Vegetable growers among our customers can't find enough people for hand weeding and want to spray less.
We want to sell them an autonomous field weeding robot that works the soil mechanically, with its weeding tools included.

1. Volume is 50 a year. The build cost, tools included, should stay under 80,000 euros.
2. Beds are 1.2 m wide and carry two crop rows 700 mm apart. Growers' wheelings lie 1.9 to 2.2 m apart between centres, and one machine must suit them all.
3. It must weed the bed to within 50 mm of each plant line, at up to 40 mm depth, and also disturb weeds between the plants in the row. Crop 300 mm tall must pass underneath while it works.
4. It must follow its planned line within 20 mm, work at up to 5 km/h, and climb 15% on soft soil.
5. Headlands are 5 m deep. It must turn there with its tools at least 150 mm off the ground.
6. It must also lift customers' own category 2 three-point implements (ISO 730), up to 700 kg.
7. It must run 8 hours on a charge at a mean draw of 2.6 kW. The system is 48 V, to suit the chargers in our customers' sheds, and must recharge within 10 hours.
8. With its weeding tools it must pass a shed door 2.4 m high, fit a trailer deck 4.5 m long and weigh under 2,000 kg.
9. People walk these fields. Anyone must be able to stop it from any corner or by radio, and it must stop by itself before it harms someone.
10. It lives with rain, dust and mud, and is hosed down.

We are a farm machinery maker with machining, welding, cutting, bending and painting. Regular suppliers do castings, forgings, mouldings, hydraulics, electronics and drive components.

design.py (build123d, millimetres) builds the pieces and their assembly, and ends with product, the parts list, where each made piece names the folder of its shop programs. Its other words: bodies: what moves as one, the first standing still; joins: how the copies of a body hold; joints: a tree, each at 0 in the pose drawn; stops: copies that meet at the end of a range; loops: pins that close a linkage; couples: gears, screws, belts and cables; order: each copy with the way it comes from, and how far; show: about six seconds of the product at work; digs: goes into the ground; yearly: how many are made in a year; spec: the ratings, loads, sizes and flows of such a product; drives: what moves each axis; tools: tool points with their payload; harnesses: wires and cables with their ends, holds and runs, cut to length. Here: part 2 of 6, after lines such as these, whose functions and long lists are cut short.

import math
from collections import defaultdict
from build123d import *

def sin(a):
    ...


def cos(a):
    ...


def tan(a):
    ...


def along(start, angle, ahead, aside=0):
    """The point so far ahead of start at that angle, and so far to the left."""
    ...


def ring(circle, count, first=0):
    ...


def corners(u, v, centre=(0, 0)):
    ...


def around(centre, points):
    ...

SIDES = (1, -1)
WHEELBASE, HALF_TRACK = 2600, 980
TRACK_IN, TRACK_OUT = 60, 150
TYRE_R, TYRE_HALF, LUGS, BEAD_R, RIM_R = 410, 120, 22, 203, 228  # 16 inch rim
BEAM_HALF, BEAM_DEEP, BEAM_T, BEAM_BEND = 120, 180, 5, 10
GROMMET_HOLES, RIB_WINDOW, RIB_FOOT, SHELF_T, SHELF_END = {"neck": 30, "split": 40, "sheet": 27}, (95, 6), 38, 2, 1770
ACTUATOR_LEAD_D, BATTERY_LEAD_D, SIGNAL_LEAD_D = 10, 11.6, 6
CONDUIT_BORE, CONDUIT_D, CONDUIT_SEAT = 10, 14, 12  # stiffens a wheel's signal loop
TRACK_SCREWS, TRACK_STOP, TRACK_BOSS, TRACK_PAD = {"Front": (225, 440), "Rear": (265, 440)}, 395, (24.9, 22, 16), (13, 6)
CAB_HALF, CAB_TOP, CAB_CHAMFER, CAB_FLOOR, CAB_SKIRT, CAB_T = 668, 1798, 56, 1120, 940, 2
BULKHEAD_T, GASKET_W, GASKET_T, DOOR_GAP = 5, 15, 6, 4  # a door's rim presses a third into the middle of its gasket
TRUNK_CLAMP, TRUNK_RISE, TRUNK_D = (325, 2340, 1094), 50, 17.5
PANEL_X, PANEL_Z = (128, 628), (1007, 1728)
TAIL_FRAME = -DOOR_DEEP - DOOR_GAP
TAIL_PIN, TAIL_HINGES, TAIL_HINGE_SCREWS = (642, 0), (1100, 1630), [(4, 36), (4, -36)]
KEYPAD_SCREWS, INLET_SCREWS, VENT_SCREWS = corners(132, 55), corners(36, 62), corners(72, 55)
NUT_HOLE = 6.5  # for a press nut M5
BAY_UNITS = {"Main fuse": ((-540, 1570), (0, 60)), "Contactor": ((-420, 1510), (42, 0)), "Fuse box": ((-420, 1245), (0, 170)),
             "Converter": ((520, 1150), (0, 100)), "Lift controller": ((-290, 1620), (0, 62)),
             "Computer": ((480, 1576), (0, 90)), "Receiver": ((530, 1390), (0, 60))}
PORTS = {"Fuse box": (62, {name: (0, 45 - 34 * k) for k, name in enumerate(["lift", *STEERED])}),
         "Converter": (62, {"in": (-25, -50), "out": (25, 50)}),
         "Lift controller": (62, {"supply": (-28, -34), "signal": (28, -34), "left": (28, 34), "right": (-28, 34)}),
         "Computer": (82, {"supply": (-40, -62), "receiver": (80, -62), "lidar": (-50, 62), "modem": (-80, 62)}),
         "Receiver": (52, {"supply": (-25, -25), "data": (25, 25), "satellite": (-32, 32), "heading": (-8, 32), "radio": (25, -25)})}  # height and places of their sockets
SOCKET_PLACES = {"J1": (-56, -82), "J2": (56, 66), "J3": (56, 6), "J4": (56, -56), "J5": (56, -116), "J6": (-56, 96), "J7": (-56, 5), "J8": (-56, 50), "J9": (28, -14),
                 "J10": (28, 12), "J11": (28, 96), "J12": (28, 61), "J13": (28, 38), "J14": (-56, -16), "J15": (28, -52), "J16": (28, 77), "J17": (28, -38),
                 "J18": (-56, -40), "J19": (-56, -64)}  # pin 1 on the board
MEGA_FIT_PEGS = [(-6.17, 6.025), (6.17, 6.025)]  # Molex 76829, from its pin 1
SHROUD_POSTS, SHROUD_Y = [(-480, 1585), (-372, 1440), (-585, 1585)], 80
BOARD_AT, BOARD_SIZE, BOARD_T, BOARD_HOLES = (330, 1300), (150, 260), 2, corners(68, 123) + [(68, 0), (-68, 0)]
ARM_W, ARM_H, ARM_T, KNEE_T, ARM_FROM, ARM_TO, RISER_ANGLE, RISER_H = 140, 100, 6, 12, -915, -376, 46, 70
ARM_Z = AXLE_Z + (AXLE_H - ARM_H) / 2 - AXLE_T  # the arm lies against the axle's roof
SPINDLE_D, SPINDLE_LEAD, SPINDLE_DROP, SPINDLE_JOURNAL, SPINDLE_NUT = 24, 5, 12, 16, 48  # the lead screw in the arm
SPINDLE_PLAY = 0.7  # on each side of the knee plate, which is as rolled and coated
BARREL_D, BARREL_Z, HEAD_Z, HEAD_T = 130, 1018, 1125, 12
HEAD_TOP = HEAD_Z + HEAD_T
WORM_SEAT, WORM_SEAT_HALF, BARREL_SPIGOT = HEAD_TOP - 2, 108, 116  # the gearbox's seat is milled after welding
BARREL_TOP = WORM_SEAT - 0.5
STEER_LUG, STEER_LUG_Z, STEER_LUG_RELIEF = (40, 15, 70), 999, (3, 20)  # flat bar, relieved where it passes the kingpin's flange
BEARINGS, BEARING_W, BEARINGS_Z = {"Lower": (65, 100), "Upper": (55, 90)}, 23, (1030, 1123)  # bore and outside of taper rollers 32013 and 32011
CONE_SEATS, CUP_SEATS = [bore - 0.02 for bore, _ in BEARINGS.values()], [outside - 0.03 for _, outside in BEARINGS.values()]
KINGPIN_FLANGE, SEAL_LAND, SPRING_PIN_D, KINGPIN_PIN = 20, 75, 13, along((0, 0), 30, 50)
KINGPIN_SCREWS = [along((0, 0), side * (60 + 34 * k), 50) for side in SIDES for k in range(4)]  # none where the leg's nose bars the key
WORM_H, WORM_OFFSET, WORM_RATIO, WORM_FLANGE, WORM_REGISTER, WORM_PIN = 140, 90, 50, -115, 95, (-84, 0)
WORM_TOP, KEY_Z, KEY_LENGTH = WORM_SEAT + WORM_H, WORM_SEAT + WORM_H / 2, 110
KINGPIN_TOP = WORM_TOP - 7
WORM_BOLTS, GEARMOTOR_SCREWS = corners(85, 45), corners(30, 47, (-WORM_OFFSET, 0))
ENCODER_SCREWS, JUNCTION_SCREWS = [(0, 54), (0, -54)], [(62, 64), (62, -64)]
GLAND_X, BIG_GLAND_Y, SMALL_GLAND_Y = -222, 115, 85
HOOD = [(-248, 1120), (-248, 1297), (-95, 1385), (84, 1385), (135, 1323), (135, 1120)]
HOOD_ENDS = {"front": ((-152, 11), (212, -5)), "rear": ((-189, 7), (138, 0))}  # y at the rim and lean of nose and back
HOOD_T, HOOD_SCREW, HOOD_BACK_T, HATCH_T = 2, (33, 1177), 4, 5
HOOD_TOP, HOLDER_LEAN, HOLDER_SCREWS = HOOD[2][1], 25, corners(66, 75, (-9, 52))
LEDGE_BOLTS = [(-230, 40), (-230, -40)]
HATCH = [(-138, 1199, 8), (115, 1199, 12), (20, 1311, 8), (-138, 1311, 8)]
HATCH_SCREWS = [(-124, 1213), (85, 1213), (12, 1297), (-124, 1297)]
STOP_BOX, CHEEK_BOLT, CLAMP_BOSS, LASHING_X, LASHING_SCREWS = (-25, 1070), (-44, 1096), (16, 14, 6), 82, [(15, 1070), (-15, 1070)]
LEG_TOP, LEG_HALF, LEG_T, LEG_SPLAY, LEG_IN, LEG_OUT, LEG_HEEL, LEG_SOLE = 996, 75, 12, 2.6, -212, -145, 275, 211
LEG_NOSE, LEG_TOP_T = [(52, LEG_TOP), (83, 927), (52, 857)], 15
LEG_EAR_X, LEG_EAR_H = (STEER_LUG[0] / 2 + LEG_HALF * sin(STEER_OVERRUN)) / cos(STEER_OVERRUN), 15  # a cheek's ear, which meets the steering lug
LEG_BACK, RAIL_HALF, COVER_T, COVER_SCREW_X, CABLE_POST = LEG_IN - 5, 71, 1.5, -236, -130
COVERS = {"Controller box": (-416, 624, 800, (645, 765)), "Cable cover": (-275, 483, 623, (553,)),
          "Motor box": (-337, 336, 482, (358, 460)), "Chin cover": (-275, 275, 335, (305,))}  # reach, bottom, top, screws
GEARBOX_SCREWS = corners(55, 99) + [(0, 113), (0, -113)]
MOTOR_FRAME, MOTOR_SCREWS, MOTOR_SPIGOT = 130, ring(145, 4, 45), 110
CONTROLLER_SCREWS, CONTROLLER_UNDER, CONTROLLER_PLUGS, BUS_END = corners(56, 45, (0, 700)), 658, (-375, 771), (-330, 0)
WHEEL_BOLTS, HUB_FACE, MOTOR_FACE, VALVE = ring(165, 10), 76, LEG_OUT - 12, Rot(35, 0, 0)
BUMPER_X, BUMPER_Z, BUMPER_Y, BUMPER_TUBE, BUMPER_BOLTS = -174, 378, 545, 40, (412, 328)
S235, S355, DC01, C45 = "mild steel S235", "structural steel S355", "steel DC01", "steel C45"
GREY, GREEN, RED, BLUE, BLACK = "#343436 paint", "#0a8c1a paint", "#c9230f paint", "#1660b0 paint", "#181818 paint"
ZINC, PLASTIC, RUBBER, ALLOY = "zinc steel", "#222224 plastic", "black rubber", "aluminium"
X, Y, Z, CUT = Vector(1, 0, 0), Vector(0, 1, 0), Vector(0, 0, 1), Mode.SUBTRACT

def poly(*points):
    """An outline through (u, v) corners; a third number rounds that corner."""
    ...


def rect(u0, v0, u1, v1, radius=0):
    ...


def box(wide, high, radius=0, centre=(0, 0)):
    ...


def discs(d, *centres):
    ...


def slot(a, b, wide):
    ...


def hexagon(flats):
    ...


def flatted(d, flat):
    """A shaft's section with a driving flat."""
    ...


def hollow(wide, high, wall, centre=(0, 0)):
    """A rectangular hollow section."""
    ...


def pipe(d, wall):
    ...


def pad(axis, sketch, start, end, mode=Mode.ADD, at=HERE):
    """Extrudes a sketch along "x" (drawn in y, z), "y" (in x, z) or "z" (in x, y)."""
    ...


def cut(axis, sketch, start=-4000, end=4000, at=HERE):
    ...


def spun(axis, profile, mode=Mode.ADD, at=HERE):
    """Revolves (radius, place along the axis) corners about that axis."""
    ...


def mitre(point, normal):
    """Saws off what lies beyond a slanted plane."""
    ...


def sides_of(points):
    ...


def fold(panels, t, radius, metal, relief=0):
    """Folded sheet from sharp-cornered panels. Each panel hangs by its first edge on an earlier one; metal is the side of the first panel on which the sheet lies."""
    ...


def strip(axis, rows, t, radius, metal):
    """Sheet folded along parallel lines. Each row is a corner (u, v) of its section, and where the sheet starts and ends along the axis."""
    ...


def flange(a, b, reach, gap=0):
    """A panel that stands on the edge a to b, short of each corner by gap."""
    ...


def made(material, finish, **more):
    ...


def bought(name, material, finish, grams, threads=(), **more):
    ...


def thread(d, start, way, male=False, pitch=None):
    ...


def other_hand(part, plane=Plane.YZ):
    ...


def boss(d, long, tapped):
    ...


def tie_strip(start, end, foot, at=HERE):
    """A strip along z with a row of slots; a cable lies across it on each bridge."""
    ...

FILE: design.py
def bay_unit(name, wide, high, deep):
    """A housing with two screw feet; y stands out of the bulkhead."""
    dx, dz = BAY_UNITS[name][1]
    pad("y", box(wide, high, 5), 0, deep)
    pad("y", slot((-dx, -dz), (dx, dz), 20), 0, 4)
    cut("y", discs(5.5, (dx, dz), (-dx, -dz)))
    if name in PORTS:
        pad("y", discs(16, *PORTS[name][1].values()), deep, PORTS[name][0])


def fins(wide, high, deep):
    pad("y", [f for x in range(10 - wide // 2, wide // 2 - 5, 15) for f in box(4, high - 76, centre=(x, 0))], deep, deep + 12)


def studs(*spots):
    return [thread(10, (x, 50, z), Y * 22, True) for x, z in spots]


@bought("fuse holder with ANL fuse 400 A 80 V and a 15 A side outlet", "PA6-GF30", PLASTIC, 250, studs((0, 30), (0, -30)))
def make_main_fuse():
    with BuildPart() as p:
        bay_unit("Main fuse", 44, 100, 50)
        pad("y", discs(10, (0, 30), (0, -30)), 50, 72)
    return p.part


@bought("contactor 48 V 500 A with precharge and mirror contact, coil 24 V 5 W", "PA6-GF30", PLASTIC, 650, studs((0, 30), (0, -30)))
def make_contactor():
    with BuildPart() as p:
        bay_unit("Contactor", 64, 96, 50)
        pad("y", discs(10, (0, 30), (0, -30)), 50, 72)
    return p.part


@bought("fused distribution box 48 V 400 A: four 100 A outlets, one of 40 A and a 0 V tab", "PA6-GF30", PLASTIC, 2600, studs((0, 125), (-55, 125)))
def make_fuse_box():
    with BuildPart() as p:
        bay_unit("Fuse box", 150, 320, 50)
        pad("y", discs(10, (0, 125), (-55, 125)), 50, 72)
        pad("y", box(110, 210, 8, (0, -40)), 50, 62)
    return p.part


def busbar(length):
    """Tinned, and insulated with epoxy powder between its contact faces."""
    with BuildPart() as p:
        pad("y", rect(-15, -15, length + 15, 15, 4), 0, 5)
        cut("y", discs(10.5, (0, 0), (length, 0)))
    return p.part


@made("copper", "#e06a14 paint")
def make_fuse_busbar():
    return busbar(BAY_UNITS["Contactor"][0][0] - BAY_UNITS["Main fuse"][0][0])


@made("copper", "#e06a14 paint")
def make_feed_busbar():
    return busbar(BAY_UNITS["Contactor"][0][1] - 30 - BAY_UNITS["Fuse box"][0][1] - 125)


@bought("hexagon nut M10 with a captive conical spring washer", C45, ZINC, 16, [thread(10, (0, 0, 2.5), Z * 8)])
def make_terminal_nut():
    with BuildPart() as p:
        spun("z", [(5.3, 0), (10, 0), (10, 1.6), (8, 2.5), (5.3, 2.5)])
        pad("z", hexagon(16), 2.5, 10.5)
        cut("z", discs(10))
    return p.part


@bought("insulating cap for a nut M10", "rubber EPDM", "#c01818 rubber", 5)
def make_stud_cap():
    with BuildPart() as p:
        spun("z", [(0, 2.5), (10.5, 2.5), (10.5, 20, 3), (0, 20)])
        cut("z", hexagon(15.8), 0, 17)
    return p.part


@made("PC", "clear")
def make_busbar_shroud():  # keeps hands and tools off the studs
    with BuildPart() as p:
        pad("y", poly(*[(x, z, 6) for x, z in ((-598, 1625), (-385, 1625), (-385, 1470), (-360, 1470), (-360, 1345), (-500, 1345), (-500, 1392), (-445, 1392), (-445, 1515), (-598, 1515))]), 0, 2)
        cut("y", discs(5.5, *SHROUD_POSTS))
    return p.part


@bought("insulating spacer M5 x 80 with steel threads, male and female", "PA6-GF30", PLASTIC, 14, [thread(5, (0, 0, 0), Z * -6, True), thread(5, (0, 0, SHROUD_Y), Z * -10)])
def make_shroud_post():
    with BuildPart() as p:
        pad("z", hexagon(10), 0, SHROUD_Y)
        pad("z", discs(5), -6, 0)
        cut("z", discs(5), SHROUD_Y - 10, SHROUD_Y)
    return p.part


@bought("lidded charging inlet 48 V 80 A, IP65, touch-proof, with two pairs of leads", "PA6-GF30", "#303032 plastic", 450)
def make_charge_inlet():
    with BuildPart() as p:
        pad("y", box(90, 140, 6), 0, 6)
        pad("y", box(86, 106, 6), 6, 26)
        pad("y", box(90, 110, 8), 26, 34)
        chamfer(p.faces().sort_by(Axis.Y)[-1].edges(), 2)
        pad("x", discs(10, (27, 56)), -24, 24)
        pad("y", discs(50), -40, 0)
        cut("y", discs(5.5, *INLET_SCREWS))
    return p.part


@bought("DC-DC converter 48 V to 24 V 500 W, common minus, limited to 21 A, with input fuse", "aluminium 6063-T6", ALLOY, 2000)
def make_converter():
    with BuildPart() as p:
        bay_unit("Converter", 140, 180, 50)
        fins(140, 150, 50)
    return p.part


@bought("actuator controller 48 V, two channels in step, each limited to 12 A and fused at 15 A, CAN, two-pole safe torque off", "aluminium 6063-T6", ALLOY, 900)
def make_lift_controller():
    with BuildPart() as p:
        bay_unit("Lift controller", 110, 104, 50)
        fins(110, 104, 50)
    return p.part


@bought("fanless navigation computer 24 V 60 W with CAN and powered Ethernet ports, each limited to 1 A", "aluminium 6063-T6", ALLOY, 3600)
def make_computer():
    with BuildPart() as p:
        bay_unit("Computer", 200, 160, 70)
        fins(200, 160, 70)
    return p.part


@bought("RTK satellite receiver with inertial unit and safety radio: two opening contacts for the remote's stop, two closing ones for its hold-to-run button, 24 V 6 W", "aluminium 6063-T6", "#d8a010 paint", 900)
def make_receiver():
    with BuildPart() as p:
        bay_unit("Receiver", 100, 100, 45)
    return p.part


@made("FR4", "green")
def make_safety_board():  # lacquered against dew once it is tested
    with BuildPart() as p:
        pad("z", box(*BOARD_SIZE), 0, BOARD_T)
        cut("z", discs(4.3, *BOARD_HOLES) + discs(3, *around(SOCKET_PLACES["J1"], MEGA_FIT_PEGS)))
    return p.part


@bought("hexagon spacer M4 x 15, male and female", "brass C360", "brass", 5, [thread(4, (0, 0, 0), Z * -6, True), thread(4, (0, 0, 15), Z * -10)])
def make_board_spacer():
    with BuildPart() as p:
        pad("z", hexagon(7), 0, 15)
        pad("z", discs(4), -6, 0)
        cut("z", discs(4), 5, 15)
    return p.part


def lens_flutes(face, heights):
    """Level grooves across a lens whose face lies at that y."""
    cut("x", [f for z in heights for f in box(2, 2, centre=(face, z))])


def tail_lamp_threads(side):
    return [thread(5, (side * 80, 0, 105), Y * 12)]


@bought("LED tail lamp 24 V 3 W, left", "PC", "#d8302a plastic", 260, tail_lamp_threads(1))
def make_tail_lamp_left():
    with BuildPart() as p:
        pad("y", poly((215, 125), (-75, 125, 20), (-205, 25), (-115, 25), (-45, 85, 12), (180, 85)), 0, 22)
        chamfer(p.faces().sort_by(Axis.Y)[-1].edges(), 4)
        lens_flutes(22, range(35, 120, 10))
        cut("y", discs(5, (80, 105)), 0, 12)
    return p.part


@bought("LED tail lamp 24 V 3 W, right", "PC", "#d8302a plastic", 260, tail_lamp_threads(-1))
def make_tail_lamp_right():
    return other_hand(make_tail_lamp_left())


@bought("white reflector strip, left", "PC", "#e6e6e6 plastic", 200, [thread(5, (-100, 0, -40), Y * 12)])
def make_reflector_left():
    with BuildPart() as p:
        pad("y", poly((-205, -58), (85, -58, 20), (220, 55), (135, 55), (55, -20, 12), (-165, -20)), 0, 22)
        chamfer(p.faces().sort_by(Axis.Y)[-1].edges(), 4)
        lens_flutes(22, range(-49, 50, 10))
        cut("y", discs(5, (-100, -40)), 0, 12)
    return p.part


@bought("white reflector strip, right", "PC", "#e6e6e6 plastic", 200, [thread(5, (100, 0, -40), Y * 12)])
def make_reflector_right():
    return other_hand(make_reflector_left())


@bought("louvred vent with filter mat, 165 x 130", "ASA", "#4a4a4c plastic", 140)
def make_vent():
    with BuildPart() as p:
        pad("y", box(165, 130, 5), 0, 8)
        cut("y", [f for z in range(-42, 43, 12) for f in box(120, 6, centre=(0, z))] + discs(5.5, *VENT_SCREWS))
    return p.part


TAIL_LOCK_UNIT, TAIL_HINGE = "snap-in quarter-turn lock with escutcheon and detent", "corner hinge 90 degrees with stop, steel, door part to weld on"
CAM_SEAT = TAIL_FRAME - BULKHEAD_T


@bought(TAIL_LOCK_UNIT, "PA6", PLASTIC, 25)
def make_lock_housing():
    with BuildPart() as p:
        pad("y", slot((0, -22), (0, 22), 34), 0, 10)
        spun("y", [(0, -14), (8, -14), (10.1, -2), (9.5, -2), (9.5, 10), (0, 10)])
        cut("y", discs(12.1))
    return p.part


@bought(TAIL_LOCK_UNIT, "zinc", "chrome", 45, [thread(6, (0, CAM_SEAT - 3.8, 0), Y * 14)])
def make_lock_barrel():
    with BuildPart() as p:
        spun("y", [(0, CAM_SEAT), (7.5, CAM_SEAT), (7.5, -14.1), (6, -14.1), (6, 10.1), (11, 10.1), (10, 18), (0, 18)])
        pad("y", box(8, 8), CAM_SEAT - 3.8, CAM_SEAT)
        cut("y", discs(6), CAM_SEAT - 3.8, CAM_SEAT + 10.2)
    return p.part


@bought("lock cam of 35 with an 8 square", C45, ZINC, 20)
def make_lock_cam():
    with BuildPart() as p:
        pad("y", rect(-35, -9, 9, 9, 3), CAM_SEAT - 4, CAM_SEAT)
        cut("y", box(8.1, 8.1))
        for side in SIDES:  # its ramps draw the door onto the gasket
            cut("x", poly((CAM_SEAT, side * 3), (CAM_SEAT, side * 9), (CAM_SEAT - 2, side * 9)), -35, -12)
        cut("z", poly((-30, CAM_SEAT), (-35, CAM_SEAT), (-35, CAM_SEAT - 2)))
    return p.part


@bought(TAIL_HINGE, S235, BLACK, 90)
def make_hinge_stand():
    with BuildPart() as p:
        pad("y", rect(-7, -44, 10, 44, 4), TAIL_FRAME, TAIL_FRAME + 5)
        for start, end in ((-25, -10), (10, 25)):
            pad("z", discs(12) + rect(-6, TAIL_FRAME, 6, 0), start, end)
        pad("z", discs(6) + rect(-7, TAIL_FRAME, -3, -7), -10, 10)
        cut("y", discs(5.5, *TAIL_HINGE_SCREWS))
    return p.part


@bought(TAIL_HINGE, S235, GREEN, 25)
def make_hinge_knuckle():
    rim = PANEL_X[1] - TAIL_PIN[0]
    with BuildPart() as p:
        pad("z", discs(12), -9.9, 9.9)
        pad("z", poly((rim, -12), (rim + 2.5, -12), (rim + 2.5, -3), (12, -3), (12, 3), (rim, 3)), -9.9, 9.9)
        cut("z", discs(6.1))
    return p.part


@bought("CAN keypad 24 V with start buttons, and a key switch (off, run, recover) and change-over reset button on wires of their own", "aluminium 5052-H32", GREY, 600)
def make_keypad():
    with BuildPart() as p:
        pad("x", box(290, 140, 6), 0, 3)
        pad("x", rect(-145, 66, 145, 70), 0, 14)
        pad("x", discs(24, (120, -42), (60, -42), (0, -42), (-60, -42)), 3, 12)
        pad("x", box(3, 20, 1, (-60, -42)), 12, 30)  # key
        pad("x", discs(28, (90, 0)), -12, 0)
        cut("x", discs(5.5, *KEYPAD_SCREWS))
    return p.part


@bought("press nut M5 with a knurled shank, for a 6.5 hole", C45, ZINC, 1.3, [thread(5, (0, 0, -1.8), Z * 5.8)])
def make_press_nut_m5():
    with BuildPart() as p:
        pad("z", hexagon(8), 0, 4)
        pad("z", discs(NUT_HOLE + 0.06), -1.8, 0)
        cut("z", discs(5))
    return p.part


def weld_nut(d, flats, high):
    with BuildPart() as p:
        pad("z", hexagon(flats), 0, high)
        cut("z", discs(d))
    return p.part


@bought("weld nut M10, DIN 929", S235, "steel", 10, [thread(10, (0, 0, 0), Z * 8)])
def make_weld_nut_m10():
    return weld_nut(10, 17, 8)


@bought("weld nut M12, DIN 929", S235, "steel", 14, [thread(12, (0, 0, 0), Z * 10)])
def make_weld_nut_m12():
    return weld_nut(12, 19, 10)


def gland(d, bore, flats):
    with BuildPart() as p:
        pad("z", discs(d), -10, 0)
        pad("z", hexagon(flats), 0, 5)
        spun("z", [(0, 5), (flats / 2 - 1, 5), (flats / 2 - 1, 22), (flats / 2 - 3, 27), (0, 27)])
        cut("z", discs(bore))
    return p.part


@bought("cable gland M25 x 1.5", "PA6", PLASTIC, 18, [thread(25, (0, 0, 0), Z * -10, True, 1.5)])
def make_big_gland():
    return gland(25, TRUNK_D, 29)


def grommet(name, wall):  # its pierced membrane, which closes round the cable, is left out
    hole = GROMMET_HOLES[name] / 2
    half = [(hole - 2.5, wall / 2), (hole - 1, wall / 2 + 2), (hole + 1, wall / 2 + 2), (hole + 1.5, wall / 2), (hole, wall / 2)]
    with BuildPart() as p:
        spun("z", half + [(r, -z) for r, z in half[::-1]])
    return p.part


@bought("membrane cable grommet for a 30 hole in a 5 wall", "rubber EPDM", RUBBER, 3)
def make_neck_grommet():
    return grommet("neck", BEAM_T)


def split_grommet(cable):
    with BuildPart() as p:
        add(grommet("split", BEAM_T))
        pad("z", discs(GROMMET_HOLES["split"] - 2), -BEAM_T / 2 - 2, BEAM_T / 2 + 2)
        cut("z", discs(cable))
    return p.part


@bought("split cable grommet for a 40 hole in a 5 wall, clamping range 8 to 10", "rubber EPDM", RUBBER, 12)
def make_belly_grommet():
    return split_grommet(ACTUATOR_LEAD_D)


@bought("split cable grommet for a 40 hole in a 5 wall, clamping range 10 to 13", "rubber EPDM", RUBBER, 12)
def make_bulkhead_grommet():
    return split_grommet(BATTERY_LEAD_D)


@bought("membrane cable grommet for a 27 hole in a 3 wall", "rubber EPDM", RUBBER, 2)
def make_sheet_grommet():
    return grommet("sheet", 3)


@bought("split cable grommet for a 56 hole, outlet at 45 degrees, clamping range 14 to 18", "rubber EPDM", RUBBER, 30)
def make_foot_grommet():
    half, outlet = [(0, 4), (29, 4), (30, BEAM_T / 2), (28.7, BEAM_T / 2)], Rot(0, -TRUNK_RISE, 0)  # the hole squeezes its groove
    with BuildPart() as p:
        spun("x", half + [(r, -x) for r, x in half[::-1]])
        pad("x", discs(22), -16, 16, at=outlet)
        cut("x", discs(TRUNK_D), at=outlet)
    return p.part


@bought("cable clamp 16 to 18 on a stud M6", "PA6-GF30", PLASTIC, 15, [thread(6, (0, 0, 0), Z * 12, True)])
def make_trunk_clamp():
    with BuildPart() as p:
        pad("z", discs(6), 0, 12)
        pad("z", hexagon(12), -16, 0)
        pad("x", pipe(TRUNK_D + 8, 4), -7, 7, at=Pos(0, 0, TRUNK_CLAMP[2] - CAB_FLOOR))
    return p.part


@bought("gland lock nut M25 x 1.5", "brass C360", "chrome", 8, [thread(25, (0, 0, 0), Z * 6, pitch=1.5)])
def make_gland_nut():
    with BuildPart() as p:
        pad("z", hexagon(32), 0, 6)
        cut("z", discs(25))
    return p.part


@bought("cable gland M16 x 1.5", "PA6", PLASTIC, 8, [thread(16, (0, 0, 0), Z * -10, True, 1.5)])
def make_small_gland():
    return gland(16, SIGNAL_LEAD_D + 0.2, 20)


@bought("conduit gland M16 x 1.5 for corrugated conduit NW 10, with strain relief for the cable", "PA6", PLASTIC, 10, [thread(16, (0, 0, 0), Z * -10, True, 1.5)])
def make_conduit_gland():
    with BuildPart() as p:
        add(gland(16, SIGNAL_LEAD_D + 0.2, 22))
        cut("z", discs(CONDUIT_D + 0.2), CONDUIT_SEAT, 30)
    return p.part


# ---------------------------------------------------------------- corner arm and steering head
SLOT_PLAY = 1.5  # beside the stop screw: more than the arm has in the axle
TRACK_SLOT = (TRACK_STOP - HALF_TRACK - TRACK_OUT + SLOT_PLAY, TRACK_STOP - HALF_TRACK + TRACK_IN - SLOT_PLAY, TRACK_BOSS[2] + 2 * SLOT_PLAY)  # centres of its ends, and its width
RISER = Pos(ARM_TO, 0, ARM_Z) * Rot(0, -RISER_ANGLE, 0)
RISER_LENGTH, RISER_VENT = (HEAD_Z - ARM_Z) / sin(RISER_ANGLE), (15, -8)
RISER_WAY = (14, 12, 28)  # middle, half length and width of the slot by which a socket reaches the lead screw; it also drains the riser


@made(S355, GREY)
def make_corner_arm():  # what stays inside the axle is masked from the powder, and greased
    start, end, wide = TRACK_SLOT
    with BuildPart() as p:
        pad("x", hollow(ARM_W, ARM_H, ARM_T), ARM_FROM, ARM_TO - KNEE_T)
        cut("z", slot((start, 0), (end, 0), wide), -ARM_H, 0)
    return p.part


LEAD_SCREW = "trapezoidal lead screw Tr 24 x 5, 420 long, with a machined end M12 and a bronze block nut"


@bought(LEAD_SCREW, C45, ZINC, 1100, [thread(12, (SPINDLE_PLAY, 0, 0), X * (20 - SPINDLE_PLAY), True)])
def make_track_spindle():  # its shoulder and a washer take the knee plate between them
    r, journal, shoulder = SPINDLE_D / 2, SPINDLE_JOURNAL / 2, -KNEE_T - SPINDLE_PLAY
    with BuildPart() as p:
        spun("x", [(0, -390), (r - 2, -390), (r, -388), (r, shoulder), (journal, shoulder), (journal, SPINDLE_PLAY), (6, SPINDLE_PLAY), (6, 20), (0, 20)])
        pad("x", hexagon(8), 20, 30)
    return p.part


@bought(LEAD_SCREW, "phosphor bronze", "bronze", 620)
def make_track_nut():  # it floats on the end of the stop screw
    with BuildPart() as p:
        pad("x", rect(-20, -30, 20, 20, 2), -SPINDLE_NUT / 2, SPINDLE_NUT / 2)
        cut("x", discs(SPINDLE_D + 0.1))
        spun("z", [(0, -30), (9.5, -30), (8.1, -28.5), (8.1, -15), (0, -15)], CUT)
    return p.part


@bought("ribbed tube plug 140 x 100 with a bevelled head", "LDPE", PLASTIC, 70)
def make_arm_plug():  # leads the arm into the axle
    with BuildPart() as p:
        pad("x", box(ARM_W - 1, ARM_H - 1, 2 * ARM_T), -4, 0)
        chamfer(p.faces().sort_by(Axis.X)[0].edges(), 3.5)
        pad("x", hollow(ARM_W - 2 * ARM_T + 0.08, ARM_H - 2 * ARM_T + 0.08, ARM_T / 2), 0, 20)
    return p.part


@made(S355, GREY)
def make_knee_plate():  # keeps the tubes' walls from folding at the knee
    with BuildPart() as p:
        pad("x", box(ARM_W + 4, ARM_H + 6, 12), -KNEE_T, 0)
        cut("x", discs(SPINDLE_JOURNAL + 0.4, (0, -SPINDLE_DROP)))
    return p.part

@made(S355, GREY)
def make_riser():
    middle, half, wide = RISER_WAY
    with BuildPart() as p:
        pad("x", hollow(ARM_W, RISER_H, ARM_T), -60, RISER_LENGTH + 60)
        mitre((0, 0, 0), (-cos(RISER_ANGLE), 0, sin(RISER_ANGLE)))
        mitre((RISER_LENGTH, 0, 0), (sin(RISER_ANGLE), 0, cos(RISER_ANGLE)))
        cut("y", discs(10.5, RISER_VENT))
        cut("z", slot((middle - half, 0), (middle + half, 0), wide), -RISER_H, 0)
    return p.part


@made(S355, GREY)
def make_clamp_boss():
    return boss(*CLAMP_BOSS)


def clamp_seat(hand):
    """Behind a front riser, where the trunk's arch comes down; z points into the boss."""
    return Plane((ARM_TO + 31, hand * (ARM_W / 2 + CLAMP_BOSS[1]), ARM_Z + 40), (cos(20), 0, -sin(20)), Y * -hand).location


@made(S355, GREY)
def make_head_cheek():
    under = ARM_Z - 32.8 / cos(RISER_ANGLE)  # it meets the riser's rounded edge
    with BuildPart() as p:
        pad("y", poly(*[(ARM_TO + (z - under) / tan(RISER_ANGLE), z) for z in (HEAD_Z, BARREL_Z + 2)], (0, BARREL_Z + 2), (0, HEAD_Z)), -2.5, 2.5)
        cut("y", discs(5, (STOP_BOX[0], STOP_BOX[1] + 28), (STOP_BOX[0], STOP_BOX[1] - 28)) + discs(10, CHEEK_BOLT))
    return p.part


def barrel_profiles(stock=0):
    """Outside and bore of the steering barrel from the bottom up, with so much stock on its seats, and the groove for the circlip."""
    r, spigot, (low, high) = BARREL_D / 2, BARREL_SPIGOT / 2, (d / 2 - stock for d in CUP_SEATS)
    shoulder, clip, neck, top = (z - BARREL_Z for z in (BEARINGS_Z[0] + BEARING_W, BEARINGS_Z[1] - BEARING_W, HEAD_Z, BARREL_TOP))
    outside = [(r - 1, 0), (r, 1), (r, neck - 1), (r - 1, neck), (spigot, neck), (spigot, top - 1), (spigot - 1, top)]
    bore = [(low + stock + 1, 0), (low, stock + 1), (low, shoulder), (45.5, shoulder), (45.5, clip - 12), (high, clip + stock - 11.5), (high, top - stock - 1), (high + stock + 1, top)]
    return outside, bore, (46.75, clip - 3.15, clip)


@made(S355, GREY)
def make_steering_barrel():  # both seats are bored in one set-up after welding
    outside, bore, (r, start, end) = barrel_profiles()
    with BuildPart() as p:
        spun("z", outside + bore[::-1])
        cut("z", discs(2 * r), start, end)  # DIN 472 groove
    return p.part


@made(S355, GREY)
def make_steering_lug():  # stops a leg before it winds up its cable loops
    (wide, thick, long), (deep, high) = STEER_LUG, STEER_LUG_RELIEF
    with BuildPart() as p:
        pad("z", rect(-thick, -wide / 2, 0, wide / 2), 0, long)
        cut("y", rect(-deep, 0, 0, high))
    return p.part


@made(S355, GREY)
def make_head_plate():
    with BuildPart() as p:
        pad("z", poly((HOOD[0][0] + 3, -134, 8), (-150, -134), (-100, -90), (HOOD[5][0] - 2, -90, 8), (HOOD[5][0] - 2, 90, 8), (-100, 90), (-150, 134), (HOOD[0][0] + 3, 134, 8)), 0, HEAD_T)
        cut("z", box(2 * WORM_SEAT_HALF, 300), WORM_SEAT - HEAD_Z, HEAD_T)
        cut("z", discs(BARREL_SPIGOT + 0.3) + discs(10, *WORM_BOLTS) + discs(SPRING_PIN_D, WORM_PIN) + discs(6.6, *LEDGE_BOLTS))
        cut("z", discs(25, (GLAND_X, BIG_GLAND_Y), (GLAND_X, -BIG_GLAND_Y)) + discs(16, (GLAND_X, SMALL_GLAND_Y), (GLAND_X, -SMALL_GLAND_Y)))
    return p.part


@made(S355, GREY)
def make_hood_tab():
    y, z = HOOD_SCREW
    with BuildPart() as p:
        pad("x", poly((-52, HEAD_TOP), (52, HEAD_TOP), (52, z + 18, 8), (-52, z + 18, 8)), -8, 0)
        cut("x", discs(8, (y, z), (-y, z)))
    return p.part


@made(S235, GREY)
def make_lashing_block():
    root = math.sqrt((BARREL_D / 2) ** 2 - 31 ** 2)
    with BuildPart() as p:
        strip("z", [(x, y, 1045, 1095) for x, y in ((root, -35), (LASHING_X, -35), (LASHING_X, 35), (root, 35))], 4, 4, Y)
        cut("x", discs(11, *LASHING_SCREWS))
    return p.part


def kingpin_profile(stock=0):
    """From the pilot up, with so much stock on the bearing seats. Zero is the flange's underside."""
    (big, small), (low, high), top = (d / 2 + stock for d in CONE_SEATS), (z - LEG_TOP for z in BEARINGS_Z), KINGPIN_TOP - LEG_TOP
    land, flange_top = SEAL_LAND / 2, KINGPIN_FLANGE
    return {"pilot": [(29, -8), (30, -7), (30, 0), (65.5, 0), (66, 0.5)],
            "flange": [(66, flange_top - 0.5), (65.5, flange_top), (land, flange_top, 4), (land, low - 1.5), (land - 0.5, low)],
            "lower seat": [(big, low, 1.5), (big, low + BEARING_W + 2)],
            "upper seat": [(small, high - BEARING_W - 6), (small, high - 4), (26.5, high - 3)],
            "relief": [(23.8, high - 3), (23.8, high + 1)],
            "end": [(25, high + 1), (25, high + 11), (24, high + 12), (17.5, high + 12), (17.5, top - 1), (16.5, top)]}


@made("alloy steel 42CrMo4", "blackened steel", threads=[thread(50, (0, 0, BEARINGS_Z[1] - LEG_TOP + 1), Z * 11, True, 1.5)])
def make_kingpin():  # the wheel's peak pull gives 140 MPa at the lower seat, 310 in its fillet, and 15 kN on a screw of the flange
    profile, key = sum(kingpin_profile().values(), []), KEY_Z - LEG_TOP
    top = profile[-1][1]
    with BuildPart() as p:
        spun("z", [(0, profile[0][1]), *profile, (0, top)])
        spun("z", [(0, 0), (4.8, 0), (4, -0.8 / tan(30)), (4, -14), (3.4, -14), (3.4, -19), (0, -21)], CUT, Pos(0, 0, top))  # DIN 332 centre, tapped M8
        cut("x", slot((0, key - KEY_LENGTH / 2 + 5), (0, key + KEY_LENGTH / 2 - 5), 10), 12.5, 30)  # DIN 6885 keyway
        cut("z", discs(12, *KINGPIN_SCREWS) + discs(SPRING_PIN_D, KINGPIN_PIN), 0, KINGPIN_FLANGE)
    return p.part


@bought("spring pin ISO 8752, 13 x 24", "spring steel", "blackened steel", 15)
def make_spring_pin():  # carries the steering torque
    r = SPRING_PIN_D / 2 + 0.02
    with BuildPart() as p:
        spun("z", [(4, 0), (r - 0.5, 0), (r, 2), (r, 22), (r - 0.5, 24), (4, 24)])
        cut("z", rect(0, -0.4, 8, 0.4))
    return p.part


@bought("parallel key DIN 6885 A 10 x 8 x 110", C45, "steel", 67)
def make_kingpin_key():
    with BuildPart() as p:
        pad("x", slot((0, 5 - KEY_LENGTH / 2), (0, KEY_LENGTH / 2 - 5), 10), 12.5, 20.5)
    return p.part


LOWER_BEARING, UPPER_BEARING = "taper roller bearing 32013 X, 65 x 100 x 23", "taper roller bearing 32011 X, 55 x 90 x 23"


def bearing_cone(bore, outside):
    r, rim = bore / 2, outside / 2
    with BuildPart() as p:
        spun("z", [(r + 1.6, 0), (r + 7.5, 0), (rim - 2.6, 5.5), (rim - 6.6, 21), (r + 5.5, BEARING_W), (r, BEARING_W), (r, 1.6)])
    return p.part


def bearing_cup(outside):
    rim = outside / 2
    with BuildPart() as p:
        spun("z", [(rim - 2.57, 5.5), (rim, 5.5), (rim, BEARING_W - 1), (rim - 1, BEARING_W), (rim - 6.57, BEARING_W), (rim - 6.57, 21)])
    return p.part


@bought(LOWER_BEARING, "bearing steel 100Cr6", "steel", 420)
def make_lower_cone():
    return bearing_cone(*BEARINGS["Lower"])


@bought(LOWER_BEARING, "bearing steel 100Cr6", "steel", 210)
def make_lower_cup():
    return bearing_cup(BEARINGS["Lower"][1])


@bought(UPPER_BEARING, "bearing steel 100Cr6", "steel", 370)
def make_upper_cone():
    return bearing_cone(*BEARINGS["Upper"])


@bought(UPPER_BEARING, "bearing steel 100Cr6", "steel", 190)
def make_upper_cup():
    return bearing_cup(BEARINGS["Upper"][1])


@bought("circlip DIN 472, 90 x 3", "spring steel", "blackened steel", 38, flexible=True)
def make_circlip():
    with BuildPart() as p:
        pad("z", discs(93.4), -3, 0)
        cut("z", discs(81.4, (1.6, 0)))
        pad("z", discs(9, (40, 12), (40, -12)), -3, 0)
        cut("z", rect(30, -8, 50, 8) + discs(3.5, (40, 12), (40, -12)))
    return p.part


def centring_profiles():
    """Outside and bore from the bottom up. Zero is the underside of the collar."""
    pilot, collar = CUP_SEATS[1] / 2 - 0.03, WORM_REGISTER / 2 - 0.03
    return [(pilot - 0.5, -7), (pilot, -6.5), (pilot, 0), (collar, 0), (collar, 4), (collar - 0.5, 4.5)], [(39, -7), (39, 4.5)]


@made(C45, "blackened steel")
def make_centring_ring():  # sets the gearbox in line with the bearing seats
    outside, bore = centring_profiles()
    with BuildPart() as p:
        spun("z", outside + bore[::-1])
    return p.part


def lip_seal(shaft, bore, wide):
    """Its free section: the lip is drawn 0.5 into the shaft, the shell 0.15 into the bore."""
    lip, shell = shaft / 2 - 0.5, bore / 2 + 0.15
    return [(lip + 2, 0), (shell, 0), (shell, wide), (shell - 3, wide), (shell - 3, 3), (lip + 4, 3), (lip + 4, wide - 2), (lip, wide - 2), (lip, wide - 4)]


@bought("radial lip seal 75 x 100 x 10", "rubber NBR", RUBBER, 50)
def make_kingpin_seal():
    with BuildPart() as p:
        spun("z", lip_seal(SEAL_LAND, BEARINGS["Lower"][1], 10))
    return p.part


@bought("self-locking slotted nut KM10, M50 x 1.5", C45, "steel", 140, [thread(50, (0, 0, 0), Z * 11, pitch=1.5)])
def make_kingpin_nut():
    with BuildPart() as p:
        pad("z", pipe(70, 10), 0, 11)
        cut("z", [f for spot in ring(71, 4) for f in box(6, 6, centre=spot)])
    return p.part


WORM_GEARBOX = "worm gearbox size 090, 50:1, hollow shaft 35"
WORM = Pos(0, -WORM_OFFSET, 0)
WORM_THREADS = [thread(5, (x, y, side * WORM_H / 2), Z * -14 * side) for x, y in ENCODER_SCREWS + JUNCTION_SCREWS for side in SIDES]


@bought(WORM_GEARBOX, "aluminium A380", "#5d7fa6 paint", 7200, WORM_THREADS + [thread(6, (WORM_FLANGE, y, z), X * 12) for y, z in GEARMOTOR_SCREWS])
def make_steering_gearbox():
    half = WORM_H / 2
    with BuildPart() as p:
        pad("z", box(206, 190, 35), -half, half)
        pad("x", discs(90), WORM_FLANGE, 103, at=WORM)
        pad("x", box(84, 112, 8), WORM_FLANGE, WORM_FLANGE + 12, at=WORM)
        cut("z", discs(152), -18.1, 18.1)
        cut("z", discs(60.1) + discs(11, *WORM_BOLTS))
        cut("x", discs(35.1), -95.1, 90.1, WORM)
        cut("x", discs(30.1), WORM_FLANGE, 0, WORM)
        cut("x", discs(6, *GEARMOTOR_SCREWS), WORM_FLANGE, WORM_FLANGE + 12)
        for side in SIDES:
            cut("z", discs(18, *WORM_BOLTS), side * half, side * (half - 11))
            cut("z", discs(5, *ENCODER_SCREWS, *JUNCTION_SCREWS), side * half, side * (half - 14))
            cut("z", pipe(WORM_REGISTER, 10), side * half, side * (half - 4.2))
            cut("z", discs(SPRING_PIN_D + 0.1, WORM_PIN), side * half, side * (half - 16))
    return p.part


@bought(WORM_GEARBOX, "phosphor bronze", "bronze", 4400)
def make_steering_worm_wheel():
    with BuildPart() as p:
        pad("z", discs(144), -18, 18)
        pad("z", discs(60), 1 - WORM_H / 2, WORM_H / 2 - 1)
        cut("z", discs(35.04))
        chamfer(p.edges().filter_by(GeomType.CIRCLE).group_by(SortBy.RADIUS)[0], 1)
        cut("z", rect(0, -5.02, 20.8, 5.02))
    return p.part


@bought(WORM_GEARBOX, "case-hardening steel 16MnCr5", "steel", 1400)
def make_steering_worm():
    with BuildPart() as p:
        pad("x", discs(35), -95, 90)
        pad("x", discs(30), WORM_FLANGE + 1, -95)
        cut("x", flatted(19.04, 7.52), WORM_FLANGE, -72)
    return p.part


GEARMOTOR = "servo gearmotor 48 V 750 W, 3000 rpm, 19 A rated and 38 A for 3 s, with CAN drive, two-pole safe torque off and 6:1 bevel planetary gearbox"


@bought(GEARMOTOR, "aluminium A380", BLACK, 4300)
def make_steering_motor():
    with BuildPart() as p:
        pad("x", box(84, 112, 8), -8, 0)
        pad("x", box(80, 80, 6), -80, -8)
        pad("y", discs(72, (-40, 0)), 40, 75)
        pad("y", box(78, 78, 12, (-40, 0)), 75, 210)
        cut("x", discs(19.1), -20, 0)
        cut("x", discs(50.2), -60.1, -19.9)
        cut("x", discs(6.6, *[(y + WORM_OFFSET, z) for y, z in GEARMOTOR_SCREWS]))
    return p.part


@bought(GEARMOTOR, C45, "steel", 700)
def make_steering_motor_shaft():
    with BuildPart() as p:
        pad("x", discs(50), -60, -20)
        pad("x", discs(19), -20, 1)
        pad("x", flatted(19, 7.5), 1, 40)
    return p.part


@bought("magnetic absolute angle encoder, 14 bit, 24 V, CAN", "aluminium 6061-T6", ALLOY, 160)
def make_steering_encoder():
    with BuildPart() as p:
        pad("z", slot(*ENCODER_SCREWS, 18), 0, 4)
        pad("z", discs(66), 0, 20)
        cut("z", discs(5.5, *ENCODER_SCREWS))
    return p.part


@bought("encoder magnet, magnetised across its diameter, potted in a stainless screw M8 x 10", "stainless steel 304", "stainless steel", 11, [thread(8, (0, 0, 0), Z * -10, True)])
def make_encoder_magnet():
    with BuildPart() as p:
        pad("z", hexagon(13), 0, 5.5)
        spun("z", [(0, 0), (4, 0), (4, -9.4), (3.4, -10), (0, -10)])
    return p.part


JUNCTION_FACE = 30
JUNCTION_SOCKETS = {"trunk supply": (40, 86, 46), "wheel supply": (40, -86, 46), "trunk signal": (23, 17, 46), "steering supply": (23, -17, 46),
                    "stop button": (12, 48, 54), "wheel signal": (12, -48, 54), "steering signal": (12, 48, 26), "encoder": (12, -48, 26)}  # size, y and z


@bought("junction box 48 V 100 A, IP67, with M40, M23 and M12 sockets, slow fuses of 80 A for the wheel and 25 A for the steering", "aluminium A380", "#8b8f93 paint", 1100)
def make_junction_box():
    with BuildPart() as p:
        pad("z", rect(JUNCTION_FACE + 8, -112, 98, 112, 5), 0, 70)
        pad("x", [f for d, *spot in JUNCTION_SOCKETS.values() for f in discs(d, spot)], JUNCTION_FACE, JUNCTION_FACE + 8)
        cut("z", discs(5.5, *JUNCTION_SCREWS))
        cut("z", discs(11, *JUNCTION_SCREWS), 50, 70)
    return p.part


STOP_BUTTON = "emergency stop button in a yellow box, two opening contacts, 24 V 2 A"


@bought(STOP_BUTTON, "PC", "#e3cf12 plastic", 200)
def make_stop_box():
    with BuildPart() as p:
        pad("x", box(84, 84, 5), -30, 30)
        cut("y", discs(5.5, (0, 28), (0, -28)))
        for side in SIDES:
            cut("y", slot((-8, 0), (-40, 0), 40), side * 40, side * 42)
        cut("x", discs(8, *corners(34, 34)), 27, 30)
        pad("x", discs(6.5, *corners(34, 34)), 27, 30)  # the lid's screws
        cut("x", [f for spot in corners(34, 34) for f in box(1, 7, centre=spot)], 29, 30)
    return p.part


@bought(STOP_BUTTON, "PC", "#d01818 plastic", 30)
def make_stop_button():
    with BuildPart() as p:
        spun("x", [(0, 30), (11, 30), (11, 42), (20, 42), (20, 53, 8), (0, 53)])
    return p.part


# ---------------------------------------------------------------- hoods
def hood_wrap(which, screw_y):
    (nose, nose_lean), (back, back_lean) = HOOD_ENDS[which]
    rim = HOOD[0][1]
    with BuildPart() as p:
        strip("y", [(x, z, nose + HOOD_T - (z - rim - 2) * tan(nose_lean), back - HOOD_T - (z - rim - 2) * tan(back_lean)) for x, z in HOOD], HOOD_T, 3, X)
        cut("x", discs(9, (screw_y, HOOD_SCREW[1])), 0, 200)
    return p.part


def hood_end_t(which, end):
    """The back of a rear hood carries the terminals."""
    return HOOD_BACK_T if (which, end) == ("rear", 1) else HOOD_T


def hood_end_place(which, end):
    y, lean = HOOD_ENDS[which][end]
    return Pos(0, y + (-1 if end else 1) * (HOOD_T - hood_end_t(which, end) / 2 - 0.05), HOOD[0][1]) * Rot(lean, 0, 0)


def hood_end(which, end):
    stretch, half = 1 / cos(HOOD_ENDS[which][end][1]), hood_end_t(which, end) / 2
    pad("y", poly(*[(x, (z - HOOD[0][1]) * stretch, 5 if z > HOOD[0][1] else 1) for x, z in HOOD]), -half, half)


@made(DC01, GREEN)
def make_hood_front_left():
    return hood_wrap("front", -HOOD_SCREW[0])


@made(DC01, GREEN)
def make_hood_front_right():
    return other_hand(make_hood_front_left(), Plane.XZ)


@made(DC01, GREEN)
def make_hood_rear_right():
    return hood_wrap("rear", HOOD_SCREW[0])


@made(DC01, GREEN)
def make_hood_rear_left():
    with BuildPart() as p:
        add(other_hand(make_hood_rear_right(), Plane.XZ))
        cut("z", discs(NUT_HOLE, *HOLDER_SCREWS))
    return p.part


@made(S235, GREY)
def make_remote_holder():
    foot = (-100, HOOD_TOP)
    top = along(foot, 90 + HOLDER_LEAN, 185)
    with BuildPart() as p:
        strip("y", [(*corner, -40, 145) for corner in ((72, HOOD_TOP), foot, top, along(top, HOLDER_LEAN, 55), along(top, HOLDER_LEAN, 55, -20))], 3, 4, Z)
        cut("x", rect(5, 60, 100, 162, 14), -10, 10, Pos(foot[0], 0, HOOD_TOP) * Rot(0, -HOLDER_LEAN, 0))
        cut("z", discs(5.5, *HOLDER_SCREWS))
    return p.part


@made(S235, GREEN)
def make_hood_ledge():
    with BuildPart() as p:
        pad("z", rect(HOOD[0][0] + HOOD_T, -60, -216, 60), 0, 6)
        cut("z", discs(6, *LEDGE_BOLTS))
    return p.part


@made(DC01, GREEN)
def make_front_hood_nose():
    with BuildPart() as p:
        hood_end("front", 0)
    return p.part


@made(DC01, GREEN)
def make_front_hood_back():
    with BuildPart() as p:
        hood_end("front", 1)
    return p.part


@made(DC01, GREEN)
def make_rear_hood_nose():
    with BuildPart() as p:
        hood_end("rear", 0)
    return p.part


@made(S235, GREEN)
def make_rear_hood_back():
    with BuildPart() as p:
        hood_end("rear", 1)
        cut("y", discs(NUT_HOLE, *HATCH_SCREWS) + rect(-108, 1226, 0, 1286, 10) + slot((16, 1322), (16, 1355), 14), at=Pos(0, 0, -HOOD[0][1]))
    return p.part


@made(S235, "#55555a paint")
def make_hood_hatch():
    with BuildPart() as p:
        pad("y", poly(*HATCH), -HATCH_T / 2, HATCH_T / 2)
        cut("y", discs(5.5, *HATCH_SCREWS))
    return p.part


# ---------------------------------------------------------------- leg
def leg_half(z):
    """Half the leg's width over its cheeks at a height."""
    return LEG_HALF + (LEG_TOP - z) * tan(LEG_SPLAY)


def cheek_place(side, out=0):
    return Pos(0, side * (LEG_HALF - LEG_T / 2), LEG_TOP) * Rot(side * LEG_SPLAY, 0, 0) * Pos(0, side * out, -LEG_TOP)


@made(S355, GREY)
def make_leg_cheek():
    top, (brow, _), (tip, tip_z) = LEG_TOP - 0.5, *LEG_NOSE[:2]
    ear = [(LEG_EAR_X, top, 2), (LEG_EAR_X, top + LEG_EAR_H), (brow - LEG_EAR_H * (tip - brow) / (top - tip_z), top + LEG_EAR_H, 5)]
    with BuildPart() as p:
        pad("y", poly((LEG_IN + 17, top, 8), *ear, (*LEG_NOSE[1], 10), (*LEG_NOSE[2], 10), (LEG_OUT, LEG_NOSE[2][1], 62),
                      (LEG_OUT, LEG_HEEL), (LEG_IN, LEG_HEEL), (LEG_IN, 920, 40)), -LEG_T / 2, LEG_T / 2)
        cut("y", poly((-117, 890, 12), (31, 890, 20), (50, 927, 20), (31, 963, 20), (-117, 963, 12)))
        cut("y", discs(10, *[(BUMPER_X, z) for z in (*BUMPER_BOLTS, 449, 482, 516, 645, 709)]))
    return p.part


@made(S355, GREY)
def make_leg_web():
    edge = [(leg_half(z) - LEG_T, z) for z in (LEG_NOSE[2][1], LEG_HEEL)] + [(47.5, LEG_SOLE + 6)]
    with BuildPart() as p:
        pad("x", poly(*edge, *[(-y, z) for y, z in edge[::-1]]), MOTOR_FACE, LEG_OUT)
        cut("x", box(MOTOR_FRAME + 1, MOTOR_FRAME + 1, 10) + discs(12, *GEARBOX_SCREWS), at=Pos(0, 0, TYRE_R))
    return p.part


@made(S355, GREY)
def make_leg_top():
    with BuildPart() as p:
        pad("z", rect(LEG_IN + 25, LEG_T - LEG_HALF, 59, LEG_HALF - LEG_T), -LEG_TOP_T, 0)
        cut("z", discs(60.3) + discs(13.5, *KINGPIN_SCREWS) + discs(SPRING_PIN_D, KINGPIN_PIN))
    return p.part


@made(S235, GREY)
def make_leg_nose():
    line = [(59, LEG_TOP - LEG_TOP_T), *LEG_NOSE[1:], (MOTOR_FACE, LEG_NOSE[2][1])]
    with BuildPart() as p:
        strip("y", [(x, z, LEG_T + 0.3 - leg_half(z), leg_half(z) - LEG_T - 0.3) for x, z in line], 5, 5, -X)
        cut("z", discs(19, *KINGPIN_SCREWS))  # the kingpin's screws and their key pass here
    return p.part


@made(S235, GREY)
def make_leg_shoe():
    heel = (leg_half(LEG_HEEL), LEG_HEEL - 3.2)
    with BuildPart() as p:
        strip("x", [(y, z, LEG_IN, LEG_OUT) for y, z in ((-heel[0], heel[1]), (-54, LEG_SOLE), (54, LEG_SOLE), heel)], 6, 8, Z)
    return p.part


@made(S355, GREY)
def make_leg_back():
    edge = [(leg_half(z) - 4, z) for z in (LEG_NOSE[2][1], 290)] + [(60, 240)]
    with BuildPart() as p:
        pad("x", poly(*edge, *[(-y, z) for y, z in edge[::-1]]), LEG_BACK, LEG_IN)
        cut("x", box(132, 132, 4, (0, TYRE_R)) + poly((-55, 762, 8), (55, 762, 8), (55, 832, 50), (-55, 832, 50)) + discs(5, *CONTROLLER_SCREWS))
    return p.part


@made(S355, GREY)
def make_cover_rail():
    with BuildPart() as p:
        pad("y", rect(COVER_SCREW_X - 10, 290, LEG_BACK, 790), -2.5, 2.5)
        cut("y", discs(5, *[(COVER_SCREW_X, z) for *_, screws in COVERS.values() for z in screws]))
    return p.part


@made(S235, GREY)
def make_cable_post():
    return tie_strip(LEG_NOSE[2][1] + 5, LEG_TOP - LEG_TOP_T, 24)


def drive_cover(name, lid=0, floor=0):
    """A sheet cover that straddles the two rails; lid and floor say how far these reach from its back."""
    x, bottom, top, screws = COVERS[name]
    half = RAIL_HALF + COVER_T
    back = [(x, -half, bottom), (x, half, bottom), (x, half, top), (x, -half, top)]
    reaches = (floor, LEG_BACK - 6 - x, lid, LEG_BACK - 6 - x)
    fold([back] + [flange(a, b, X * reach, 1.8 * bool(lid or floor)) for (a, b), reach in zip(sides_of(back), reaches) if reach], COVER_T, COVER_T, X)
    cut("y", discs(5.5, *[(COVER_SCREW_X, z) for z in screws]))


@made(DC01, GREY)
def make_controller_box():
    x, bottom, top, _ = COVERS["Controller box"]
    with BuildPart() as p:
        strip("y", [(*corner, -RAIL_HALF, RAIL_HALF) for corner in ((x, bottom), (x, top), (LEG_BACK - 6, top))], COVER_T, COVER_T, X)
    return p.part


@made(DC01, GREY)
def make_controller_box_side():
    x, bottom, top, screws = COVERS["Controller box"]
    with BuildPart() as p:
        pad("y", poly((x, bottom), (LEG_BACK - 6, bottom), (LEG_BACK - 6, top), (x, top, 2 * COVER_T)), -COVER_T / 2, COVER_T / 2)
        cut("y", discs(5.5, *[(COVER_SCREW_X, z) for z in screws]))
    return p.part


@made(DC01, GREY)
def make_controller_lid():  # sheds the rain over the box's seams
    x, _, top, _ = COVERS["Controller box"]
    half = RAIL_HALF + 3 * COVER_T
    with BuildPart() as p:
        strip("x", [(y, z, x, LEG_BACK - 6) for y, z in ((-half, top - 22), (-half, top + COVER_T), (half, top + COVER_T), (half, top - 22))], COVER_T, COVER_T, Y)
    return p.part


@made(DC01, GREY)
def make_cable_cover():
    with BuildPart() as p:
        drive_cover("Cable cover")
    return p.part


@made(DC01, GREY)
def make_motor_box():
    with BuildPart() as p:
        drive_cover("Motor box", lid=60, floor=60)
        cut("z", slot((-316, 0), (-260, 0), 24))  # cables above; the brake's release lever below
    return p.part


@made(DC01, GREY)
def make_chin_cover():
    with BuildPart() as p:
        drive_cover("Chin cover", floor=53)
    return p.part


WHEEL_GEARBOX = "planetary wheel gearbox 84:1, 1500 Nm, with motor flange, taper rollers and cassette seal"


@bought(WHEEL_GEARBOX, "ductile iron", GREY, 11500, [thread(8, (MOTOR_FACE, y, z), X * 16) for y, z in MOTOR_SCREWS])
def make_wheel_gearbox():
    with BuildPart() as p:
        spun("x", [(20.1, LEG_OUT), (92, LEG_OUT), (92, 40), (80, 54), (55, 54), (55, -40), (82, -40), (82, LEG_OUT + 14), (20.1, LEG_OUT + 14)])
        pad("x", box(184, 256, 70), LEG_OUT, LEG_OUT + 13)
        pad("x", box(MOTOR_FRAME, MOTOR_FRAME, 10), MOTOR_FACE, LEG_OUT)  # its motor flange reaches through the leg's web
        cut("x", discs(MOTOR_SPIGOT + 0.03), MOTOR_FACE, MOTOR_FACE + 4)  # H7
        cut("x", discs(8, *MOTOR_SCREWS), MOTOR_FACE, MOTOR_FACE + 16)
        cut("x", discs(40.2) + discs(13.5, *GEARBOX_SCREWS))
    return p.part


@bought(WHEEL_GEARBOX, "case-hardening steel 16MnCr5", "steel", 500)
def make_wheel_sun():
    with BuildPart() as p:
        spun("x", [(0, LEG_OUT - 3), (20, LEG_OUT - 3), (20, LEG_OUT + 14.1), (24, LEG_OUT + 14.1), (24, -95.1), (0, -95.1)])
        cut("x", flatted(22.04, 9.02), LEG_OUT - 3, -108)
    return p.part


@bought(WHEEL_GEARBOX, "alloy steel 42CrMo4", "#3c3c3e paint", 9000, [thread(12, (HUB_FACE, y, z), X * -18) for y, z in WHEEL_BOLTS])
def make_wheel_hub():
    with BuildPart() as p:
        spun("x", [(0, -95), (25, -95), (25, -126), (80.5, -126), (80.5, -44), (40, -44), (40, -40), (35, -40), (35, 58), (100, 58), (100, HUB_FACE),
                   (50, HUB_FACE), (50, 89), (48, 91), (38, 91), (36, 80), (24, 80), (22, 94), (11, 94), (11, 88), (0, 88)])
        cut("x", discs(12, *WHEEL_BOLTS), 58, HUB_FACE)
    return p.part


@bought(WHEEL_GEARBOX, "bearing steel 100Cr6", "steel", 800)
def make_hub_bearing():
    with BuildPart() as p:
        pad("x", pipe(110, 19.97), 0, 25)
    return p.part


@bought(WHEEL_GEARBOX, "rubber NBR", RUBBER, 120)
def make_hub_seal():
    with BuildPart() as p:
        spun("x", lip_seal(70, 110, 10))
    return p.part


WHEEL_MOTOR = "permanent-magnet motor 48 V 3 kW, 3000 rpm, with enclosed spring brake (24 V 1 A, latching hand release) and 1024-line encoder, IP67"


@bought(WHEEL_MOTOR, "aluminium 6063-T6", BLACK, 6500)
def make_wheel_motor_stator():
    with BuildPart() as p:
        pad("x", box(MOTOR_FRAME, MOTOR_FRAME, 10), -12, 0)
        pad("x", discs(MOTOR_SPIGOT), 0, 3.5)
        pad("x", discs(126), -125, -12)
        cut("x", discs(72), -110.1, -19.9)
        cut("x", discs(22.1) + discs(9, *MOTOR_SCREWS))
    return p.part


@bought(WHEEL_MOTOR, C45, "steel", 3000)
def make_wheel_motor_rotor():
    with BuildPart() as p:
        pad("x", discs(70), -110, -20)
        pad("x", discs(22), -168, 7)
        pad("x", flatted(22, 9), 7, 45)
        pad("x", discs(90), -136, -130)  # brake disc
    return p.part


@bought(WHEEL_MOTOR, C45, "steel", 1500)
def make_wheel_brake():
    with BuildPart() as p:
        pad("x", pipe(116, 46), -153, -125)
        spun("z", [(0, 55), (4, 55), (4, 62), (7, 64), (7, 73, 3), (0, 73)], at=Pos(-143, 0, 0) * Rot(180, 0, 0))  # release lever for towing, in the slot of the motor box's floor
        cut("x", discs(92), -136.2, -129.8)
    return p.part


@bought(WHEEL_MOTOR, "PA6-GF30", PLASTIC, 150)
def make_wheel_encoder():
    with BuildPart() as p:
        pad("x", discs(80), -175, -153)
        cut("x", discs(23), -170, -153)
    return p.part


@bought("potted traction motor controller 48 V, IP67, supply limited to 68 A, phases 150 A peak, CAN, two-pole safe torque off, brake output", "aluminium A380", ALLOY, 2200,
        [thread(12, (*BUS_END, CONTROLLER_UNDER), Z * 10, pitch=1)])
def make_wheel_controller():
    back, under = -410, CONTROLLER_UNDER
    with BuildPart() as p:
        pad("x", box(126, 110, 5, (0, 700)), LEG_BACK - 6, LEG_BACK)
        pad("x", rect(-48, under, 48, 744, 5), back, LEG_BACK - 6)
        pad("x", rect(-48, 730, 48, 794, 5), back, CONTROLLER_PLUGS[0])
        cut("x", discs(5.5, *CONTROLLER_SCREWS))
        cut("z", discs(12, BUS_END), under, under + 10)
    return p.part


M12_PLUG = [thread(12, (0, 0, 0), Z * -8, True, 1)]


def screw_plug(long):
    with BuildPart() as p:
        spun("z", [(0, -8), (5.5, -8), (6, -7.5), (6, 0), (7.5, 0), (7.5, long, 2), (0, long)])
    return p.part


@bought("CAN terminator 120 ohm, M12, IP67", "PA6", PLASTIC, 14, M12_PLUG)
def make_bus_terminator():
    return screw_plug(30)


@bought("sealing plug for an M12 socket, IP67", "PA6", PLASTIC, 2, M12_PLUG)
def make_socket_plug():
    return screw_plug(8)


@bought("steel disc wheel W7 x 16, ten holes on 165", S235, "#b4b6b8 paint", 10000)
def make_rim():
    half = [(RIM_R, 92), (RIM_R, 85), (BEAD_R, 85), (BEAD_R, 55), (182, 38)]
    with BuildPart() as p:
        spun("x", [(50.2, HUB_FACE), (50.2, HUB_FACE + 8), (144, HUB_FACE + 8), (155, HUB_FACE + 4), (163, HUB_FACE - 7), (172, 42), (179, 42),
                   (199, 58), (199, 86), (202, 89), (220, 89), (223, 94), *half,
                   *[(r, -x) for r, x in half[::-1]], (223, -94), (220, -89), (202, -89), (199, -86), (199, -58), (178, -41), (178, 25), (170, 25), (156, HUB_FACE - 10), (144, HUB_FACE)])
        cut("x", discs(13.5, *WHEEL_BOLTS))
        pad("x", hollow(44, 40, 4, (-180, 0)), 42, 90, at=VALVE)  # valve guard
        pad("x", discs(9, (-184, 0)), 42, 80, at=VALVE)
    return p.part


@bought("self-adhesive round reflector 35", "acrylic", "#d8301c plastic", 4)
def make_rim_reflector():
    with BuildPart() as p:
        spun("x", [(0, 0), (17.5, 0), (17.5, 4, 1.5), (0, 4)])
    return p.part


@bought("pneumatic lug tyre 9.5-16, 820 x 240", "rubber NR", "#262626 rubber", 21000)
def make_tyre():
    toe = BEAD_R - 4.5  # the bead is drawn free; the rim stretches it
    outer = [(BEAD_R - 1, 85), (RIM_R + 2, 85), (RIM_R + 6, 100), (262, 114), (295, TYRE_HALF), (304, 118.5), (306, TYRE_HALF), (308, 118),
             (316, 116.5), (318, 118), (320, 116), (330, 114), (358, 103), (374, 87), (388, 34)]
    inner = [(374, 34), (358, 86), (297, 107), (RIM_R + 10, 88), (RIM_R, 72), (toe, 72), (toe, 78)]
    stations = [(-12, -46, 376, 405.5), (24, -12, 376, 409.3), (62, 18, 368, 406.5), (101, 40, 338, 396), (114, 43, 330, 364)]  # of a lug: across, ahead, root, tip
    bars = [[(x, y - 11 - (tip - root) / 6, root), (x, y + 11 + (tip - root) / 6, root), (x, y + 11, tip), (x, y - 11, tip)] for x, y, root, tip in stations]
    flanks = [[*a, *b[::-1]] for near, far in zip(bars, bars[1:]) for a, b in zip(sides_of(near), sides_of(far))]
    lug = Solid(Shell([Face(Wire.make_polygon(rim)) for rim in [bars[0], bars[-1], *flanks]]))
    pair = (lug, Rot(180 / LUGS, 0, 0) * lug.mirror(Plane.YZ))
    with BuildPart() as p:
        spun("x", outer + [(r, -x) for r, x in outer[::-1] + inner[::-1]] + inner)
        add([Rot(360 * k / LUGS - 3.2, 0, 0) * half for k in range(LUGS) for half in pair])
    return p.part


# ---------------------------------------------------------------- bumper
@made(S235, GREEN)
def make_bumper_foot():
    with BuildPart() as p:
        pad("y", rect(BUMPER_X - 25, BUMPER_BOLTS[1] - 16, BUMPER_X + 25, BUMPER_BOLTS[0] + 16, 4), -4, 4)
        cut("y", discs(11, *[(BUMPER_X, z) for z in BUMPER_BOLTS]))
    return p.part


@made(S235, GREEN)
def make_bumper_arm_left():
    root, knee = leg_half(BUMPER_Z) + 8.02, BUMPER_Y - BUMPER_TUBE / 2
    with BuildPart() as p:
        pad("y", hollow(BUMPER_TUBE, BUMPER_TUBE, 3), -BUMPER_Y - 5, 5 - root)
        mitre((0, -root, 0), (0, cos(LEG_SPLAY), -sin(LEG_SPLAY)))
        mitre((0, -knee, 0), (1, -1, 0))
    return p.part


@made(S235, GREEN)
def make_bumper_arm_right():
    return other_hand(make_bumper_arm_left(), Plane.XZ)
